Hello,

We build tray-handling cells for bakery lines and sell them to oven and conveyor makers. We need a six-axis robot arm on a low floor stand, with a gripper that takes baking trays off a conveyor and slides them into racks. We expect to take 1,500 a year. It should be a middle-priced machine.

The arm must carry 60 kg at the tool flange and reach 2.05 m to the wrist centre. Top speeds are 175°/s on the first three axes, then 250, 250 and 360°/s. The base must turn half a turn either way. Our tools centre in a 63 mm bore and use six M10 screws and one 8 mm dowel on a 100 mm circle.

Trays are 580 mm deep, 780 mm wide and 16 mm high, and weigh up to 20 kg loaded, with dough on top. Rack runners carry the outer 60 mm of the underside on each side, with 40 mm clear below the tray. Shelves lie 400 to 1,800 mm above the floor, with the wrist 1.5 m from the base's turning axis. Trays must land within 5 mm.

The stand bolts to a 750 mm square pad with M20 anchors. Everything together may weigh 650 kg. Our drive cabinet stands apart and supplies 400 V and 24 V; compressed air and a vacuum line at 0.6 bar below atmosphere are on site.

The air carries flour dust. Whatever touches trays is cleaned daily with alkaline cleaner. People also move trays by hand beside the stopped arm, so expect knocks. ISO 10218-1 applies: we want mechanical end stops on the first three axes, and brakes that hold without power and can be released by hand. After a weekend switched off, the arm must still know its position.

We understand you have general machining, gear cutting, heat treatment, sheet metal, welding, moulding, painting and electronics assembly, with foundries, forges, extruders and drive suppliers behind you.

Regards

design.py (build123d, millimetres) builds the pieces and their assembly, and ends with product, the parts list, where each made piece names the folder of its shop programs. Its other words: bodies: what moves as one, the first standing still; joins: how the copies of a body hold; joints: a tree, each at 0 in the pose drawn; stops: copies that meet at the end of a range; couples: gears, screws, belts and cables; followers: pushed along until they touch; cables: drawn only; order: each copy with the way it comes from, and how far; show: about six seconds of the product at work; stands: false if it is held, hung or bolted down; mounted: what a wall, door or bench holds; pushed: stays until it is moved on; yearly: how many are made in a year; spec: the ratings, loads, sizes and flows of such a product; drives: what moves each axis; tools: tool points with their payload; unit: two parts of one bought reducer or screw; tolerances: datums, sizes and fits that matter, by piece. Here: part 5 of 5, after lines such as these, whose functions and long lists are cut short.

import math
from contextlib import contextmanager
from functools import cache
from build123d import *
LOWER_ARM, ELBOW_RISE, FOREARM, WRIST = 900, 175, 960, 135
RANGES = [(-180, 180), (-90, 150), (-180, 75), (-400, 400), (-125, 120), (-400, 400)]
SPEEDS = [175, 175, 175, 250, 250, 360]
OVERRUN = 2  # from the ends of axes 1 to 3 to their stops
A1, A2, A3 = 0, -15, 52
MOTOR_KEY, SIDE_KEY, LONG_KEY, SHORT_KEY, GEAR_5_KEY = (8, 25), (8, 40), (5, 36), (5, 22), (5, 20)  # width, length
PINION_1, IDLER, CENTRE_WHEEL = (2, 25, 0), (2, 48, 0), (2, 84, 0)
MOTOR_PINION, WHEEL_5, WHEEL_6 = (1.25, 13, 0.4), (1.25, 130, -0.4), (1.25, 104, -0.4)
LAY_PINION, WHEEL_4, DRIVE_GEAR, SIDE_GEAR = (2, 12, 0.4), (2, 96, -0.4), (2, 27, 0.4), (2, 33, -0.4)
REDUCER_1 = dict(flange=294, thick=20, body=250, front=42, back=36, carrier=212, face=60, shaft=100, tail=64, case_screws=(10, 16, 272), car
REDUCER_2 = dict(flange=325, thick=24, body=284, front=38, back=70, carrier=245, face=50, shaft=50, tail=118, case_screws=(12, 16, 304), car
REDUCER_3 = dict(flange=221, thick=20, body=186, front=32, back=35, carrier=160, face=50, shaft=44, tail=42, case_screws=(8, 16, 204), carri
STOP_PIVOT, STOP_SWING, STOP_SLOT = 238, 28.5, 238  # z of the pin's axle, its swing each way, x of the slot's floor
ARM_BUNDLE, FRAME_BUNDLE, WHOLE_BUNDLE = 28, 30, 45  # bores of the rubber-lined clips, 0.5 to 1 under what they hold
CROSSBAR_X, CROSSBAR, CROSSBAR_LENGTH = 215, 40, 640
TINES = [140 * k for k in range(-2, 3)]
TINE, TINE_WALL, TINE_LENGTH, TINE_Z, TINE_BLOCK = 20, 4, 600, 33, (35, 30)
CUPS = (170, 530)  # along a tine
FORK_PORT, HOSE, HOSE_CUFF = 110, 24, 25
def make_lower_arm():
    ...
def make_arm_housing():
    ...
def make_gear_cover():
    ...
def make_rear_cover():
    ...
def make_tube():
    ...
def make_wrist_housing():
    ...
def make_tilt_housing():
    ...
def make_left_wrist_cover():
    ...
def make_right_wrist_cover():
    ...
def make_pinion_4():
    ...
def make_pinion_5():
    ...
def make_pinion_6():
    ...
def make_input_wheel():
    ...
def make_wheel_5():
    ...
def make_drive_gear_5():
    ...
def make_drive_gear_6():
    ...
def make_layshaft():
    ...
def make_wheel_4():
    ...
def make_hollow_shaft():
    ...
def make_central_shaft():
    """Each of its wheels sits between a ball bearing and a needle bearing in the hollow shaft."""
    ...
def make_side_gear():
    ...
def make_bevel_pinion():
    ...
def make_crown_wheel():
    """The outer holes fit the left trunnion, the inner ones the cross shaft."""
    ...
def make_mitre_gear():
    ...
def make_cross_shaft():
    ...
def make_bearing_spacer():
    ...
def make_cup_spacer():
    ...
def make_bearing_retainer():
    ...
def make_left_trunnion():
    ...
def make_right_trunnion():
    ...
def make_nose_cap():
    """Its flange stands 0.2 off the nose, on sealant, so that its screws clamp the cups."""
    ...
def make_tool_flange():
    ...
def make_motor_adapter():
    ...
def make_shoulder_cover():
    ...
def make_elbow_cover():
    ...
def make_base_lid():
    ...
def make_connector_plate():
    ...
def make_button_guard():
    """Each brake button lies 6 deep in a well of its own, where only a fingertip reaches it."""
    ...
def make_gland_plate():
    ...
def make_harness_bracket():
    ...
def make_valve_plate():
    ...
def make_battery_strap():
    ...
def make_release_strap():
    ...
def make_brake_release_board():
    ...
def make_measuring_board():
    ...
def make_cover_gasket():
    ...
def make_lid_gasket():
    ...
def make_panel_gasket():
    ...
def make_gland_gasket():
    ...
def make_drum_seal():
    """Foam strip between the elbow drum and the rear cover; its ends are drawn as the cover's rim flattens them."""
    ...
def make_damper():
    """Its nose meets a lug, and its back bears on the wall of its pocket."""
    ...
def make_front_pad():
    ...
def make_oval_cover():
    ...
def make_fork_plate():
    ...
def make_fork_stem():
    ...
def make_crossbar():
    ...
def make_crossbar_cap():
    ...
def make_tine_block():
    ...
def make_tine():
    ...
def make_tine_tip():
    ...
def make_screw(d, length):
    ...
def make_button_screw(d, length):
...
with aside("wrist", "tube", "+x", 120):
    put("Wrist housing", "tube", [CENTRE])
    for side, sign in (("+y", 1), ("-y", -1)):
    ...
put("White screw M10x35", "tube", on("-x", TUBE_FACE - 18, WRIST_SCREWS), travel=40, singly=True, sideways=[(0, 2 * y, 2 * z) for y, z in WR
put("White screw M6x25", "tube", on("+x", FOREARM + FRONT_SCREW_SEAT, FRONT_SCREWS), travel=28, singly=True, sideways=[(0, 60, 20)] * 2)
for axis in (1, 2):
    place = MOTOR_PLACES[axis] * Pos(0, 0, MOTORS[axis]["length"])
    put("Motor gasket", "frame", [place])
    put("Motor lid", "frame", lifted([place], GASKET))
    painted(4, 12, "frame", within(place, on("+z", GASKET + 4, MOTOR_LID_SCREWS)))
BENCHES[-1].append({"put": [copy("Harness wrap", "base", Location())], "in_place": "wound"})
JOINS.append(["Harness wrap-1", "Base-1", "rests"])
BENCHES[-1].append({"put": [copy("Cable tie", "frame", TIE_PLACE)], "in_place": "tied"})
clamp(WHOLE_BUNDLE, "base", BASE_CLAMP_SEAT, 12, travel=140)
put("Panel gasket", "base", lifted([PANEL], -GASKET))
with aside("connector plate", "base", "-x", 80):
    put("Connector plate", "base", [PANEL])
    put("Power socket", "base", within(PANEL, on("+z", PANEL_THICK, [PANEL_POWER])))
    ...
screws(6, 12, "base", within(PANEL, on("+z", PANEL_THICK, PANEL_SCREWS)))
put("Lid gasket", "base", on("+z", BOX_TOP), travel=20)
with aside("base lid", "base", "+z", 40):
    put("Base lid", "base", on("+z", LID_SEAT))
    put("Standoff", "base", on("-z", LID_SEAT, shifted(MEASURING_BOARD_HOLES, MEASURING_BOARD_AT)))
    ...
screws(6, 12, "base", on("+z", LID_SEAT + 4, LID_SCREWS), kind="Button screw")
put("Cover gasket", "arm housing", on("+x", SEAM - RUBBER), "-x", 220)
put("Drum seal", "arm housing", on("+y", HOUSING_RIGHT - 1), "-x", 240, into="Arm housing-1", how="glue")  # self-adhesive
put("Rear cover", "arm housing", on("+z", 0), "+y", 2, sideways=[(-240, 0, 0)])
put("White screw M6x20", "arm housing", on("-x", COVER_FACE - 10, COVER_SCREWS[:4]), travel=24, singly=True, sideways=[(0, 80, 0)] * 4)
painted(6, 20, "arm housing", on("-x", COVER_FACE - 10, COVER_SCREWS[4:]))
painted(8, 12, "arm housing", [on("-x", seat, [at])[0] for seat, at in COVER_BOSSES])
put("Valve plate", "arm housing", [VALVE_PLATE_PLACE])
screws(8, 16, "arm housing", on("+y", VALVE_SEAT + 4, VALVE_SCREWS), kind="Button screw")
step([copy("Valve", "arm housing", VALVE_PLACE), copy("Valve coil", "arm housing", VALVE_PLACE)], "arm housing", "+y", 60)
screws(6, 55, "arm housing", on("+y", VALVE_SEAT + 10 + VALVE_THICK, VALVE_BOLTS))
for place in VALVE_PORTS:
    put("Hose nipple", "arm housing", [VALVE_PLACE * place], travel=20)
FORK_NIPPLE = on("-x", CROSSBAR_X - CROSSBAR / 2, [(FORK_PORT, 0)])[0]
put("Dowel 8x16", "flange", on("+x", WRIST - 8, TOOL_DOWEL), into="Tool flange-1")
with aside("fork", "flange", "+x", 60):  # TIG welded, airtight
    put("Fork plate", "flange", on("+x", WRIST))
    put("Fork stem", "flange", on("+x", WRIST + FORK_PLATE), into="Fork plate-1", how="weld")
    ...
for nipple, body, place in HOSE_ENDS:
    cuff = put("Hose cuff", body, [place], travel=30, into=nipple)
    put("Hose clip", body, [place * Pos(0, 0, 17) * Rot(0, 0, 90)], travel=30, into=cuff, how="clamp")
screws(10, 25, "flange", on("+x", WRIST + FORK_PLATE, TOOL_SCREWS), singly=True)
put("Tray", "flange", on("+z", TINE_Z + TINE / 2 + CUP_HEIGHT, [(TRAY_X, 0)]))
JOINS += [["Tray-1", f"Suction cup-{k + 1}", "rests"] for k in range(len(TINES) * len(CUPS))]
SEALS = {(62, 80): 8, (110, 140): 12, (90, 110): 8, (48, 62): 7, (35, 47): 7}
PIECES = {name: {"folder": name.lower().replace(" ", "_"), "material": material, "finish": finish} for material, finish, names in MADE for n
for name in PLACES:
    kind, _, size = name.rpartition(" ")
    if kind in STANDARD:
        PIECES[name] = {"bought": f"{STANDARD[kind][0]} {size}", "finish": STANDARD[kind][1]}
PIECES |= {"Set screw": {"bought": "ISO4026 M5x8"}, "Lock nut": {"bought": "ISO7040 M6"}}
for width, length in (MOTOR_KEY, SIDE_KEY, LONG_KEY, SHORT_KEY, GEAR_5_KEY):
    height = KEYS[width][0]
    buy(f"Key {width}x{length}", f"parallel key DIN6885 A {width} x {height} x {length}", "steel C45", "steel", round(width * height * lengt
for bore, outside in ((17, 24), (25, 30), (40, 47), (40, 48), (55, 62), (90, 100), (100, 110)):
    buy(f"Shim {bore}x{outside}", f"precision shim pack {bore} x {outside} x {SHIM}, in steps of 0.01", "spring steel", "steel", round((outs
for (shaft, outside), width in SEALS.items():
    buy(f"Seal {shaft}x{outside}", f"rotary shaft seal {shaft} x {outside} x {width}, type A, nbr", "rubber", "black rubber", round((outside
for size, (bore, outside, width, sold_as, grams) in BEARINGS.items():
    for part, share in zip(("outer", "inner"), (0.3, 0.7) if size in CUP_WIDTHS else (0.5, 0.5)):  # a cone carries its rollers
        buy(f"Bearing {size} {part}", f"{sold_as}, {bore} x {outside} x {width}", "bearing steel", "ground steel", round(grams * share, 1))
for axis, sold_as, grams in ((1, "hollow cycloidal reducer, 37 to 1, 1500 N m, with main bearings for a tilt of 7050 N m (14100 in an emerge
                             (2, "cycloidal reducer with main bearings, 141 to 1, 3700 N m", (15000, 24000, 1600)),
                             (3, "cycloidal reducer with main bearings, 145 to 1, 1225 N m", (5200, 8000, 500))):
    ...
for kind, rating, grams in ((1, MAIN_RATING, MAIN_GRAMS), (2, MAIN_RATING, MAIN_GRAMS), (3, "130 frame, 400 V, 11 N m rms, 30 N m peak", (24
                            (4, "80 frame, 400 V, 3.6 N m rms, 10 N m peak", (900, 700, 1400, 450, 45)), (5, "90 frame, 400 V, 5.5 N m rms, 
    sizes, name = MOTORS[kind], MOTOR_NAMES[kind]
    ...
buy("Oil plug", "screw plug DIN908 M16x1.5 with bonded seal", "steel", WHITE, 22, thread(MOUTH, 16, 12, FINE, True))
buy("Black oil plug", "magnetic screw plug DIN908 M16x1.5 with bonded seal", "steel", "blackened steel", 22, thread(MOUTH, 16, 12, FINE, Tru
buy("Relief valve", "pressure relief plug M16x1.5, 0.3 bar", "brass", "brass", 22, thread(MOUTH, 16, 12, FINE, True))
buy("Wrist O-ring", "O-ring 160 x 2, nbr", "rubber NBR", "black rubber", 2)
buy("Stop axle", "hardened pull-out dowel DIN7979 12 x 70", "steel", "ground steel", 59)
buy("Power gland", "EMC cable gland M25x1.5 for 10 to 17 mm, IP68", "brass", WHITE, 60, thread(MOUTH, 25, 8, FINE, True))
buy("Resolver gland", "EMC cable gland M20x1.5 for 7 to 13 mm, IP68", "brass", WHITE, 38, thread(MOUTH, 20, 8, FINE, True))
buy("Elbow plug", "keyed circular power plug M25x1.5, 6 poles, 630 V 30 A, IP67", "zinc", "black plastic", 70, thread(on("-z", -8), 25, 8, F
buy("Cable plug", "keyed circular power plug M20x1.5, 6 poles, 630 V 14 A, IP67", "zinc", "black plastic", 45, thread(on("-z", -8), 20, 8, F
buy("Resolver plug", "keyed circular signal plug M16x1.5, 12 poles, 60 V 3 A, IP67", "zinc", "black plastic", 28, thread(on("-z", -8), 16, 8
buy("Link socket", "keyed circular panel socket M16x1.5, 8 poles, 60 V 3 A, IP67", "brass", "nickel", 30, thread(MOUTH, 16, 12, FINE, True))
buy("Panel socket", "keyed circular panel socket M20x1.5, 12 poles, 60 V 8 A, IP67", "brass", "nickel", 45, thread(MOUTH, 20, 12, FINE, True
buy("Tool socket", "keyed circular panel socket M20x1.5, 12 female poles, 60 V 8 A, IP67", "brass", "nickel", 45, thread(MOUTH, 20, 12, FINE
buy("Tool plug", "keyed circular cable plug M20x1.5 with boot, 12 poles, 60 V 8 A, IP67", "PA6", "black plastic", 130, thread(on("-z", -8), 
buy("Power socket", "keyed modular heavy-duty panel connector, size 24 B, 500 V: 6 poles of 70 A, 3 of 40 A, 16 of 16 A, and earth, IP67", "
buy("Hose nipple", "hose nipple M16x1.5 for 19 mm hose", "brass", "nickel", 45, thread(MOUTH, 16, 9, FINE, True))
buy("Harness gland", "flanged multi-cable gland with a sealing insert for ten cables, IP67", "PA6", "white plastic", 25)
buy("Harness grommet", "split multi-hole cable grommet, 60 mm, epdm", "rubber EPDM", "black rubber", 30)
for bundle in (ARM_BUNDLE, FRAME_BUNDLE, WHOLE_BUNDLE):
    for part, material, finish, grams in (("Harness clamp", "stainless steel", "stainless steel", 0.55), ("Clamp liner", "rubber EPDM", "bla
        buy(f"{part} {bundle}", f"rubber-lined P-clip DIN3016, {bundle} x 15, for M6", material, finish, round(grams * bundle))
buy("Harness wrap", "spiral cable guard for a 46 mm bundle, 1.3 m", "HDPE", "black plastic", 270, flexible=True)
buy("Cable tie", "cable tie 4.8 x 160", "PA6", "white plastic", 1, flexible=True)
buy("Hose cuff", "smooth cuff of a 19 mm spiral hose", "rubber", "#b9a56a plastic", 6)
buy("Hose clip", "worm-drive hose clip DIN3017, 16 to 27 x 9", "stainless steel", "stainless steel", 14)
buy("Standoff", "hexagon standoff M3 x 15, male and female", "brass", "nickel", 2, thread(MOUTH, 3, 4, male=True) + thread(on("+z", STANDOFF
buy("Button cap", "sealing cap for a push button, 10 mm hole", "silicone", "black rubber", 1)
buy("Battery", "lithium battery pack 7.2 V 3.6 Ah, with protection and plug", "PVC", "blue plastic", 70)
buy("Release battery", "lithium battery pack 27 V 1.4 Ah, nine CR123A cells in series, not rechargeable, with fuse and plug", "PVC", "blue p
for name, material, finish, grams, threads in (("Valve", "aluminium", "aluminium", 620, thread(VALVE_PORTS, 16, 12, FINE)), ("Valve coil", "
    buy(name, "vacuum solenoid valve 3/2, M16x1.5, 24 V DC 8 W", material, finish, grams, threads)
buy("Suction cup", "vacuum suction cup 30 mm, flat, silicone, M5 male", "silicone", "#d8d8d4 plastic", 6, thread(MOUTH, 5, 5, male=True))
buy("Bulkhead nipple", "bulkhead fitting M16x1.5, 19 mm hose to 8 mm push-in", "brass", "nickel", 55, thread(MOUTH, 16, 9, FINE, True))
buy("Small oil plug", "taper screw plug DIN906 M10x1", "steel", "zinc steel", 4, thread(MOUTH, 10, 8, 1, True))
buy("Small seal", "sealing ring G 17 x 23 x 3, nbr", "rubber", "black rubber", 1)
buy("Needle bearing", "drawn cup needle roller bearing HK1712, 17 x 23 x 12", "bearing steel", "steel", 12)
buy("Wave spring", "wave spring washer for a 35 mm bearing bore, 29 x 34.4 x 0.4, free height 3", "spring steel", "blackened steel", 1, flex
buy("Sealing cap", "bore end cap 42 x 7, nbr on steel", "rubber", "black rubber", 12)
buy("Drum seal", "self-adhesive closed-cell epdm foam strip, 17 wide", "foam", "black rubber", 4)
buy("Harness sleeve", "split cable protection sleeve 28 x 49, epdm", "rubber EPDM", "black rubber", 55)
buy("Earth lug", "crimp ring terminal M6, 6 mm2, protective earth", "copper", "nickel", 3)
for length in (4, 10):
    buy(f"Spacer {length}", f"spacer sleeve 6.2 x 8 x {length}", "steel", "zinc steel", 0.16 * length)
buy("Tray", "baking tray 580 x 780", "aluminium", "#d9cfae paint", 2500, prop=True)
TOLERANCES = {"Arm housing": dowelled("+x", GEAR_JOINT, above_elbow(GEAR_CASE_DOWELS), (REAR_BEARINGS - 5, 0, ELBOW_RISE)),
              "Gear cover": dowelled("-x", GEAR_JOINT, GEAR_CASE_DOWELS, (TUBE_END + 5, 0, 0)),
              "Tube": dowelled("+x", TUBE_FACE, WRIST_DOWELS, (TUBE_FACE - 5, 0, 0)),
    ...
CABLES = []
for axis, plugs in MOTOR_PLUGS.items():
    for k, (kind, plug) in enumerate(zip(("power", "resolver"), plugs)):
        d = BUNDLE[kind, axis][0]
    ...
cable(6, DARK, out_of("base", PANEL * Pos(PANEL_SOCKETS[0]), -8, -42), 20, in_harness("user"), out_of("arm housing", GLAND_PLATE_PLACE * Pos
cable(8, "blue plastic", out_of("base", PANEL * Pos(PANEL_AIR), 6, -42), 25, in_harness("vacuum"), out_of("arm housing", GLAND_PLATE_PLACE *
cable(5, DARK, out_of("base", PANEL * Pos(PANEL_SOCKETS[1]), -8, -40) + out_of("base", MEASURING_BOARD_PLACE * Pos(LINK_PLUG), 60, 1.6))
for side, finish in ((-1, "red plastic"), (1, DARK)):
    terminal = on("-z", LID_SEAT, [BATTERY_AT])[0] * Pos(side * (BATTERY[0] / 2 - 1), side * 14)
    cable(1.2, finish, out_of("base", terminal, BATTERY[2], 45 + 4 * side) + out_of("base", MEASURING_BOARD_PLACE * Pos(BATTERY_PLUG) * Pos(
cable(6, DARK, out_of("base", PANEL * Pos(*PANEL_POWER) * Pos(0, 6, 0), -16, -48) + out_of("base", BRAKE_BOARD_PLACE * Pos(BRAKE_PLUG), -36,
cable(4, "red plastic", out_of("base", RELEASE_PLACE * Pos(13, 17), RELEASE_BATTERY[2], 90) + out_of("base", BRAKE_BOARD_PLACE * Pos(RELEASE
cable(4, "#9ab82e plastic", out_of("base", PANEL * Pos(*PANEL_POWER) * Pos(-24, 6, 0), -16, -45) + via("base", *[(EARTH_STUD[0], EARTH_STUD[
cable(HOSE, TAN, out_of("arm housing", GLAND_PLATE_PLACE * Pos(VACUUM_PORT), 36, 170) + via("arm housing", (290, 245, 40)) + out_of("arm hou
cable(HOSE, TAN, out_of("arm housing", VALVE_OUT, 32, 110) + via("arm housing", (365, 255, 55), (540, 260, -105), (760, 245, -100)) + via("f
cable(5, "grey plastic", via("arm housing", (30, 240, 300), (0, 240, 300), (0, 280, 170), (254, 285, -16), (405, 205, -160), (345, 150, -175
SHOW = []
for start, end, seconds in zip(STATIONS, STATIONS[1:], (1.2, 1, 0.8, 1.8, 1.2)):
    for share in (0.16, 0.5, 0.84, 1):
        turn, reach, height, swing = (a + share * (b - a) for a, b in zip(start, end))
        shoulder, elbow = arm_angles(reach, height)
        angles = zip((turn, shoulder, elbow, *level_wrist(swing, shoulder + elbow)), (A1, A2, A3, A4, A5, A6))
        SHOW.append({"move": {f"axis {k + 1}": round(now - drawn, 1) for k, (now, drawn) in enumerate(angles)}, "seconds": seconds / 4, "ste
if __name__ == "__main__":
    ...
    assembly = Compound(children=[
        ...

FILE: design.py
        *[place * make_clamp_liner(WHOLE_BUNDLE) for place in PLACES["Clamp liner 45"]],  # Clamp liner 45
        PLACES["Harness clamp 30"][0] * make_harness_clamp(FRAME_BUNDLE),  # Harness clamp 30-1
        PLACES["Clamp liner 30"][0] * make_clamp_liner(FRAME_BUNDLE),  # Clamp liner 30-1
        *[place * make_harness_clamp(ARM_BUNDLE) for place in PLACES["Harness clamp 28"]],  # Harness clamp 28
        *[place * make_clamp_liner(ARM_BUNDLE) for place in PLACES["Clamp liner 28"]],  # Clamp liner 28
        PLACES["Harness wrap"][0] * make_harness_wrap(),  # Harness wrap-1
        PLACES["Cable tie"][0] * make_band(FRAME_BUNDLE, 4.8, 4),  # Cable tie-1
        *[place * make_hose_cuff() for place in PLACES["Hose cuff"]],  # Hose cuff
        *[place * make_band(HOSE_CUFF - 0.4, 9, 7) for place in PLACES["Hose clip"]],  # Hose clip
        *[place * make_screw(6, 12) for place in PLACES["Screw M6x12"]],  # Screw M6x12
        PLACES["Lower arm"][0] * make_lower_arm(),  # Lower arm-1
        *[place * make_damper() for place in PLACES["Damper"]],  # Damper
        *[place * make_spacer(10) for place in PLACES["Spacer 10"]],  # Spacer 10
        *[place * make_harness_sleeve() for place in PLACES["Harness sleeve"]],  # Harness sleeve
        PLACES["Oval cover"][0] * make_oval_cover(),  # Oval cover-1
        PLACES["Front pad"][0] * make_front_pad(),  # Front pad-1
        PLACES["Spacer 4"][0] * make_spacer(4),  # Spacer 4-1
        PLACES["Button screw M6x16"][0] * make_button_screw(6, 16),  # Button screw M6x16-1
        *[place * make_washer(12) for place in PLACES["Washer M12"]],  # Washer M12
        *[place * make_screw(12, 50) for place in PLACES["Screw M12x50"]],  # Screw M12x50
        PLACES["Arm housing"][0] * make_arm_housing(),  # Arm housing-1
        *[place * make_dowel(8, 20) for place in PLACES["Dowel 8x20"]],  # Dowel 8x20
        PLACES["Gear cover"][0] * make_gear_cover(),  # Gear cover-1
        *[place * make_outer_ring("32920") for place in PLACES["Bearing 32920 outer"]],  # Bearing 32920 outer
        *[place * make_inner_ring("32920") for place in PLACES["Bearing 32920 inner"]],  # Bearing 32920 inner
        PLACES["Seal 110x140"][0] * make_shaft_seal(110, 140, SEALS[110, 140]),  # Seal 110x140-1
        PLACES["Tube"][0] * make_tube(),  # Tube-1
        PLACES["Wheel 4"][0] * make_wheel_4(),  # Wheel 4-1
        PLACES["Shim 100x110"][0] * make_shim(100, 110),  # Shim 100x110-1
        *[place * make_screw(8, 35) for place in PLACES["Screw M8x35"]],  # Screw M8x35
        PLACES["Layshaft"][0] * make_layshaft(),  # Layshaft-1
        PLACES["Bearing NUP203 outer"][0] * make_outer_ring("NUP203"),  # Bearing NUP203 outer-1
        PLACES["Bearing NUP203 inner"][0] * make_inner_ring("NUP203"),  # Bearing NUP203 inner-1
        *[place * make_key(*SHORT_KEY) for place in PLACES["Key 5x22"]],  # Key 5x22
        *[place * make_shaft_seal(35, 47, SEALS[35, 47]) for place in PLACES["Seal 35x47"]],  # Seal 35x47
        PLACES["Hollow shaft"][0] * make_hollow_shaft(),  # Hollow shaft-1
        *[place * make_needle_bearing() for place in PLACES["Needle bearing"]],  # Needle bearing
        *[place * make_outer_ring("6007") for place in PLACES["Bearing 6007 outer"]],  # Bearing 6007 outer
        *[place * make_inner_ring("6007") for place in PLACES["Bearing 6007 inner"]],  # Bearing 6007 inner
        PLACES["Key 5x20"][0] * make_key(*GEAR_5_KEY),  # Key 5x20-1
        PLACES["Key 5x36"][0] * make_key(*LONG_KEY),  # Key 5x36-1
        PLACES["Wheel 5"][0] * make_wheel_5(),  # Wheel 5-1
        *[place * make_set_screw() for place in PLACES["Set screw"]],  # Set screw
        PLACES["Drive gear 5"][0] * make_drive_gear_5(),  # Drive gear 5-1

        *[place * make_small_seal() for place in PLACES["Small seal"]],  # Small seal
        PLACES["Central shaft"][0] * make_central_shaft(),  # Central shaft-1
        *[place * make_input_wheel() for place in PLACES["Input wheel"]],  # Input wheel
        PLACES["Drive gear 6"][0] * make_drive_gear_6(),  # Drive gear 6-1
        *[place * make_screw(8, 40) for place in PLACES["White screw M8x40"]],  # White screw M8x40
        PLACES["Reducer 3 case"][0] * make_reducer_case(3),  # Reducer 3 case-1
        PLACES["Reducer 3 carrier"][0] * make_reducer_carrier(3),  # Reducer 3 carrier-1
        PLACES["Reducer 3 input"][0] * make_reducer_input(3),  # Reducer 3 input-1
        PLACES["O-ring 180x3"][0] * make_o_ring(180, 3),  # O-ring 180x3-1
        PLACES["Motor adapter"][0] * make_motor_adapter(),  # Motor adapter-1
        PLACES["O-ring 136x2"][0] * make_o_ring(136, 2),  # O-ring 136x2-1
        *[place * make_small_oil_plug() for place in PLACES["Small oil plug"]],  # Small oil plug
        PLACES["Elbow motor case"][0] * make_motor_case(3),  # Elbow motor case-1
        PLACES["Elbow motor rotor"][0] * make_motor_rotor(3),  # Elbow motor rotor-1
        PLACES["Elbow motor stator"][0] * make_motor_inside(3, 0),  # Elbow motor stator-1
        PLACES["Elbow motor brake"][0] * make_motor_inside(3, 1),  # Elbow motor brake-1
        PLACES["Elbow motor resolver"][0] * make_motor_inside(3, 2),  # Elbow motor resolver-1
        *[place * make_screw(8, 25) for place in PLACES["Screw M8x25"]],  # Screw M8x25
        PLACES["Elbow plug"][0] * make_cable_plug(25),  # Elbow plug-1
        *[place * make_cable_plug(20) for place in PLACES["Cable plug"]],  # Cable plug
        *[place * make_cable_plug(16) for place in PLACES["Resolver plug"]],  # Resolver plug
        *[place * make_o_ring(66, 2) for place in PLACES["O-ring 66x2"]],  # O-ring 66x2
        *[place * make_motor_case(4) for place in PLACES["Wrist motor case"]],  # Wrist motor case
        *[place * make_motor_rotor(4) for place in PLACES["Wrist motor rotor"]],  # Wrist motor rotor
        *[place * make_motor_inside(4, 0) for place in PLACES["Wrist motor stator"]],  # Wrist motor stator
        *[place * make_motor_inside(4, 1) for place in PLACES["Wrist motor brake"]],  # Wrist motor brake
        *[place * make_motor_inside(4, 2) for place in PLACES["Wrist motor resolver"]],  # Wrist motor resolver
        PLACES["Pinion 4"][0] * make_pinion_4(),  # Pinion 4-1
        *[place * make_screw(5, 20) for place in PLACES["Screw M5x20"]],  # Screw M5x20
        PLACES["Tilt motor case"][0] * make_motor_case(5),  # Tilt motor case-1
        PLACES["Tilt motor rotor"][0] * make_motor_rotor(5),  # Tilt motor rotor-1
        PLACES["Tilt motor stator"][0] * make_motor_inside(5, 0),  # Tilt motor stator-1
        PLACES["Tilt motor brake"][0] * make_motor_inside(5, 1),  # Tilt motor brake-1
        PLACES["Tilt motor resolver"][0] * make_motor_inside(5, 2),  # Tilt motor resolver-1
        PLACES["Pinion 5"][0] * make_pinion_5(),  # Pinion 5-1
        PLACES["Pinion 6"][0] * make_pinion_6(),  # Pinion 6-1
        PLACES["Relief valve"][0] * make_oil_plug(),  # Relief valve-1
        *[place * make_screw(8, 12) for place in PLACES["White screw M8x12"]],  # White screw M8x12
        PLACES["Gland gasket"][0] * make_gland_gasket(),  # Gland gasket-1
        PLACES["Gland plate"][0] * make_gland_plate(),  # Gland plate-1
        PLACES["Harness gland"][0] * make_harness_gland(),  # Harness gland-1
        *[place * make_screw(4, 8) for place in PLACES["White screw M4x8"]],  # White screw M4x8
        PLACES["Tool socket"][0] * make_panel_socket(20),  # Tool socket-1
        PLACES["Tool plug"][0] * make_tool_plug(),  # Tool plug-1
        *[place * make_hose_nipple(bulkhead=True) for place in PLACES["Bulkhead nipple"]],  # Bulkhead nipple
        PLACES["Harness bracket"][0] * make_harness_bracket(),  # Harness bracket-1
        *[place * make_lock_nut() for place in PLACES["Lock nut"]],  # Lock nut
        *[place * make_washer(8) for place in PLACES["Washer M8"]],  # Washer M8
        *[place * make_screw(8, 40) for place in PLACES["Screw M8x40"]],  # Screw M8x40
        PLACES["Shoulder cover"][0] * make_shoulder_cover(),  # Shoulder cover-1
        PLACES["Elbow cover"][0] * make_elbow_cover(),  # Elbow cover-1
        PLACES["Wrist housing"][0] * make_wrist_housing(),  # Wrist housing-1
        *[place * make_shaft_seal(90, 110, SEALS[90, 110]) for place in PLACES["Seal 90x110"]],  # Seal 90x110
        *[place * make_bevel_pinion() for place in PLACES["Bevel pinion"]],  # Bevel pinion
        *[place * make_shim(25, 30) for place in PLACES["Shim 25x30"]],  # Shim 25x30
        *[place * make_outer_ring("32005") for place in PLACES["Bearing 32005 outer"]],  # Bearing 32005 outer
        *[place * make_inner_ring("32005") for place in PLACES["Bearing 32005 inner"]],  # Bearing 32005 inner
        *[place * make_bearing_spacer() for place in PLACES["Bearing spacer"]],  # Bearing spacer
        *[place * make_key(*SIDE_KEY) for place in PLACES["Key 8x40"]],  # Key 8x40
        *[place * make_shim(40, 47) for place in PLACES["Shim 40x47"]],  # Shim 40x47
        PLACES["Wave spring"][0] * make_wave_spring(),  # Wave spring-1
        PLACES["Bearing retainer"][0] * make_bearing_retainer(),  # Bearing retainer-1
        *[place * make_screw(5, 16) for place in PLACES["Screw M5x16"]],  # Screw M5x16
        *[place * make_side_gear() for place in PLACES["Side gear"]],  # Side gear
        PLACES["Tilt housing"][0] * make_tilt_housing(),  # Tilt housing-1
        PLACES["Shim 55x62"][0] * make_shim(55, 62),  # Shim 55x62-1
        *[place * make_outer_ring("32908") for place in PLACES["Bearing 32908 outer"]],  # Bearing 32908 outer
        *[place * make_inner_ring("32908") for place in PLACES["Bearing 32908 inner"]],  # Bearing 32908 inner
        PLACES["Cup spacer"][0] * make_cup_spacer(),  # Cup spacer-1
        PLACES["Nose cap"][0] * make_nose_cap(),  # Nose cap-1
        *[place * make_screw(4, 10) for place in PLACES["Screw M4x10"]],  # Screw M4x10
        PLACES["Seal 48x62"][0] * make_shaft_seal(48, 62, SEALS[48, 62]),  # Seal 48x62-1
        PLACES["Tool flange"][0] * make_tool_flange(),  # Tool flange-1
        PLACES["Mitre gear"][0] * make_mitre_gear(),  # Mitre gear-1
        *[place * make_shim(40, 48) for place in PLACES["Shim 40x48"]],  # Shim 40x48
        PLACES["Sealing cap"][0] * make_sealing_cap(),  # Sealing cap-1
        PLACES["Left trunnion"][0] * make_left_trunnion(),  # Left trunnion-1
        *[place * make_shim(90, 100) for place in PLACES["Shim 90x100"]],  # Shim 90x100
        *[place * make_outer_ring("61818") for place in PLACES["Bearing 61818 outer"]],  # Bearing 61818 outer
        *[place * make_inner_ring("61818") for place in PLACES["Bearing 61818 inner"]],  # Bearing 61818 inner
        *[place * make_crown_wheel() for place in PLACES["Crown wheel"]],  # Crown wheel
        *[place * make_screw(5, 60) for place in PLACES["Screw M5x60"]],  # Screw M5x60
        PLACES["Right trunnion"][0] * make_right_trunnion(),  # Right trunnion-1
        *[place * make_dowel(6, 20) for place in PLACES["Dowel 6x20"]],  # Dowel 6x20
        PLACES["Cross shaft"][0] * make_cross_shaft(),  # Cross shaft-1
        *[place * make_screw(5, 40) for place in PLACES["Screw M5x40"]],  # Screw M5x40
        *[place * make_o_ring(166, 2) for place in PLACES["O-ring 166x2"]],  # O-ring 166x2
        PLACES["Left wrist cover"][0] * make_left_wrist_cover(),  # Left wrist cover-1
        *[place * make_screw(5, 20) for place in PLACES["White screw M5x20"]],  # White screw M5x20
        PLACES["Right wrist cover"][0] * make_right_wrist_cover(),  # Right wrist cover-1
        PLACES["Wrist O-ring"][0] * make_wrist_o_ring(),  # Wrist O-ring-1
        *[place * make_screw(10, 35) for place in PLACES["White screw M10x35"]],  # White screw M10x35
        *[place * make_screw(6, 25) for place in PLACES["White screw M6x25"]],  # White screw M6x25
        PLACES["Panel gasket"][0] * make_panel_gasket(),  # Panel gasket-1
        PLACES["Connector plate"][0] * make_connector_plate(),  # Connector plate-1
        PLACES["Power socket"][0] * make_power_socket(),  # Power socket-1
        *[place * make_screw(4, 8) for place in PLACES["Screw M4x8"]],  # Screw M4x8
        PLACES["Panel socket"][0] * make_panel_socket(20),  # Panel socket-1
        PLACES["Link socket"][0] * make_panel_socket(16),  # Link socket-1
        *[place * make_button_cap() for place in PLACES["Button cap"]],  # Button cap
        PLACES["Button guard"][0] * make_button_guard(),  # Button guard-1
        *[place * make_screw(4, 16) for place in PLACES["Screw M4x16"]],  # Screw M4x16
        *[place * make_standoff() for place in PLACES["Standoff"]],  # Standoff
        PLACES["Brake release board"][0] * make_brake_release_board(),  # Brake release board-1
        *[place * make_screw(3, 6) for place in PLACES["Screw M3x6"]],  # Screw M3x6
        PLACES["Lid gasket"][0] * make_lid_gasket(),  # Lid gasket-1
        PLACES["Base lid"][0] * make_base_lid(),  # Base lid-1
        PLACES["Measuring board"][0] * make_measuring_board(),  # Measuring board-1
        PLACES["Battery"][0] * make_battery(),  # Battery-1
        PLACES["Battery strap"][0] * make_battery_strap(),  # Battery strap-1
        PLACES["Release battery"][0] * make_release_battery(),  # Release battery-1
        PLACES["Release strap"][0] * make_release_strap(),  # Release strap-1
        *[place * make_screw(3, 5) for place in PLACES["Screw M3x5"]],  # Screw M3x5
        *[place * make_button_screw(6, 12) for place in PLACES["Button screw M6x12"]],  # Button screw M6x12
        PLACES["Cover gasket"][0] * make_cover_gasket(),  # Cover gasket-1
        PLACES["Drum seal"][0] * make_drum_seal(),  # Drum seal-1
        PLACES["Rear cover"][0] * make_rear_cover(),  # Rear cover-1
        *[place * make_screw(6, 20) for place in PLACES["White screw M6x20"]],  # White screw M6x20
        PLACES["Valve plate"][0] * make_valve_plate(),  # Valve plate-1
        *[place * make_button_screw(8, 16) for place in PLACES["Button screw M8x16"]],  # Button screw M8x16
        PLACES["Valve"][0] * make_valve(),  # Valve-1
        PLACES["Valve coil"][0] * make_valve_coil(),  # Valve coil-1
        *[place * make_screw(6, 55) for place in PLACES["Screw M6x55"]],  # Screw M6x55
        *[place * make_hose_nipple() for place in PLACES["Hose nipple"]],  # Hose nipple
        PLACES["Dowel 8x16"][0] * make_dowel(8, 16),  # Dowel 8x16-1
        PLACES["Fork plate"][0] * make_fork_plate(),  # Fork plate-1
        PLACES["Fork stem"][0] * make_fork_stem(),  # Fork stem-1
        PLACES["Crossbar"][0] * make_crossbar(),  # Crossbar-1
        *[place * make_crossbar_cap() for place in PLACES["Crossbar cap"]],  # Crossbar cap
        *[place * make_tine_block() for place in PLACES["Tine block"]],  # Tine block
        *[place * make_tine() for place in PLACES["Tine"]],  # Tine
        *[place * make_tine_tip() for place in PLACES["Tine tip"]],  # Tine tip
        *[place * make_suction_cup() for place in PLACES["Suction cup"]],  # Suction cup
        *[place * make_screw(10, 25) for place in PLACES["Screw M10x25"]],  # Screw M10x25
        PLACES["Tray"][0] * make_tray(),  # Tray-1
    ])

product = {
    "name": "Six-axis industrial robot, 60 kg, 2.05 m, with tray fork",
    "yearly": 1500,
    "pieces": PIECES,
    "bodies": BODIES,
    "joins": JOINS,
    "tolerances": TOLERANCES,
    "joints": JOINTS,  # the bare robot's ranges; the fork's hose allows axes 4 and 6 about half a turn each way
    "stops": [{"joint": f"axis {axis}", "at": RANGES[axis - 1][end] + (2 * end - 1) * OVERRUN - drawn, "between": [f"Damper-{2 * axis - 2 - end}", lug]}
              for axis, drawn, lug in ((2, A2, "Frame-1"), (3, A3, "Arm housing-1")) for end in (0, 1)]
    + [{"joint": "stop pin", "at": side * STOP_SWING, "between": ["Stop pin-1", "Frame-1"]} for side in (1, -1)],
    "followers": [{"joint": "stop pin", "between": ["Stop pin-1", "Base-1"], "pushed": True}],
    "couples": [
        {"follows": "centre wheel", "drive": "axis 1", "ratio": -REDUCER_1["ratio"], "between": ["Reducer 1 input-1", "Reducer 1 carrier-1"], "unit": True},
        {"follows": "idler", "drive": "centre wheel", "ratio": -ratio(CENTRE_WHEEL, IDLER), "between": ["Idler-1", "Centre wheel-1"]},
        {"follows": "rotor 1", "drive": "idler", "ratio": -ratio(IDLER, PINION_1), "between": ["Pinion 1-1", "Idler-1"]},
        {"follows": "rotor 2", "drive": "axis 2", "ratio": REDUCER_2["ratio"], "between": ["Reducer 2 input-1", "Reducer 2 carrier-1"], "unit": True},
        {"follows": "rotor 3", "drive": "axis 3", "ratio": -REDUCER_3["ratio"], "between": ["Reducer 3 input-1", "Reducer 3 carrier-1"], "unit": True},
        {"follows": "layshaft", "drive": "axis 4", "ratio": -ratio(WHEEL_4, LAY_PINION), "between": ["Layshaft-1", "Wheel 4-1"]},
        {"follows": "rotor 4", "drive": "layshaft", "ratio": -ratio(WHEEL_6, MOTOR_PINION), "between": ["Pinion 4-1", "Input wheel-2"]},
        {"follows": "side shaft 5", "drive": "axis 5", "ratio": BEVEL_RATIO, "between": ["Bevel pinion-1", "Crown wheel-1"]},
        {"follows": "shaft 5", "drive": "side shaft 5", "ratio": -ratio(SIDE_GEAR, DRIVE_GEAR), "between": ["Drive gear 5-1", "Side gear-1"]},
        # rotor 5 follows the sum of shaft 5 and axis 4
        {"follows": "rotor 5", "drive": "shaft 5", "ratio": -ratio(WHEEL_5, MOTOR_PINION), "between": ["Pinion 5-1", "Wheel 5-1"]},
        {"follows": "cross shaft", "drive": "axis 6", "ratio": 1, "between": ["Cross shaft-1", "Mitre gear-1"]},
        # side shaft 6 follows the sum of the cross shaft and axis 5
        {"follows": "side shaft 6", "drive": "cross shaft", "ratio": -BEVEL_RATIO, "between": ["Bevel pinion-2", "Crown wheel-2"]},
        {"follows": "shaft 6", "drive": "side shaft 6", "ratio": -ratio(SIDE_GEAR, DRIVE_GEAR), "between": ["Drive gear 6-1", "Side gear-2"]},
        # rotor 6 follows the sum of shaft 6 and axis 4
        {"follows": "rotor 6", "drive": "shaft 6", "ratio": -ratio(WHEEL_6, MOTOR_PINION), "between": ["Pinion 6-1", "Input wheel-1"]},
    ],
    # Peaks are momentary. Motor 5 gives 310 N m at its joint, for it holds axis 6's reaction as well as its own load.
    # Motor 6 turns with axis 4 as well as with axis 5
    "drives": [{"joint": f"axis {axis}", "by": MOTOR_PARTS[axis], "rated": rated, "peak": peak, "speed": SPEEDS[axis - 1], "brake": True, **({"with": f"axis {axis - 1}"} if axis > 4 else {})}
               for axis, rated, peak in ((1, 1500, 3700), (2, 3300, 7800), (3, 1225, 3000), (4, 200, 400), (5, 190, 400), (6, 105, 190))],
    "tools": [{"on": "Tool flange-1", "at": where("flange", (WRIST, 0, 0)), "payload_kg": 60}],
    # Rails. The cabinet holds the supplies, the six drives and the stop circuit, whose contactors cut the drives and the brakes' release line.
    #   400 V three-phase from each drive, through the Power socket and that axis's power cable, which also carries earth and the brake's pair:
    #     motors 1 and 2, 23 A (58 A peak), on cores of 4 mm2, through a gland to terminals for 76 A; motor 3, 9 A (25 A), on 1.5 mm2 and a 30 A plug;
    #     motors 4 and 6, 3 A (8 A), and motor 5, 4.6 A (13 A), on 0.75 mm2 and 14 A plugs.
    #     At the top speeds, 4230 rpm at most, the back EMF is 307 V.
    #   24 V, fused at 5 A in the cabinet, through the Power socket to the Brake release board, and from its outputs back into the power cables:
    #     brakes 1 and 2, 0.86 A; brake 3, 0.67 A; brakes 4 to 6, 0.34 A. Without current they hold.
    #     When this 24 V fails, a relay on the board joins the Release battery to the buttons alone: about 23 V at 0.86 A.
    #   24 V, fused at 0.5 A, with the RS-485 link, through the Link socket to the Measuring board, which excites and reads the six resolvers (a cable each);
    #     without it the 7.2 V Battery feeds processor and exciters, in pulses, and the turns are still counted.
    #   24 V 0.33 A from an output of the cabinet, through the Panel socket, the user cable and the Tool socket to the Valve coil.
    #   Protective earth from the Power socket to the Earth lug in the base, and to each motor's case.
    # Boards and sockets are drawn without their mating plugs and floor cables
    "cables": CABLES,
    "order": BENCHES[0],  # the cones of the taper bearings go in with their cups
    "show": SHOW,
    "stands": False,
    "mounted": ["Pedestal foot-1"],
    "spec": {"grams": 425000 + 108000 + 14000,  # robot, pedestal, and fork with valve and tray
             "mates": [["Tool flange-1", "PCD 100"]],
             "flows": [{"of": "air", "bar": 0.6, "in": where("flange", (FORK_NIPPLE * Pos(0, 0, 28)).position), "bore": 2,  # 0.6 bar of vacuum
                        "out": where("flange", (CROSSBAR_X + 8 + CUPS[1], TINES[0], TINE_Z + TINE / 2 + 3))}]},
}
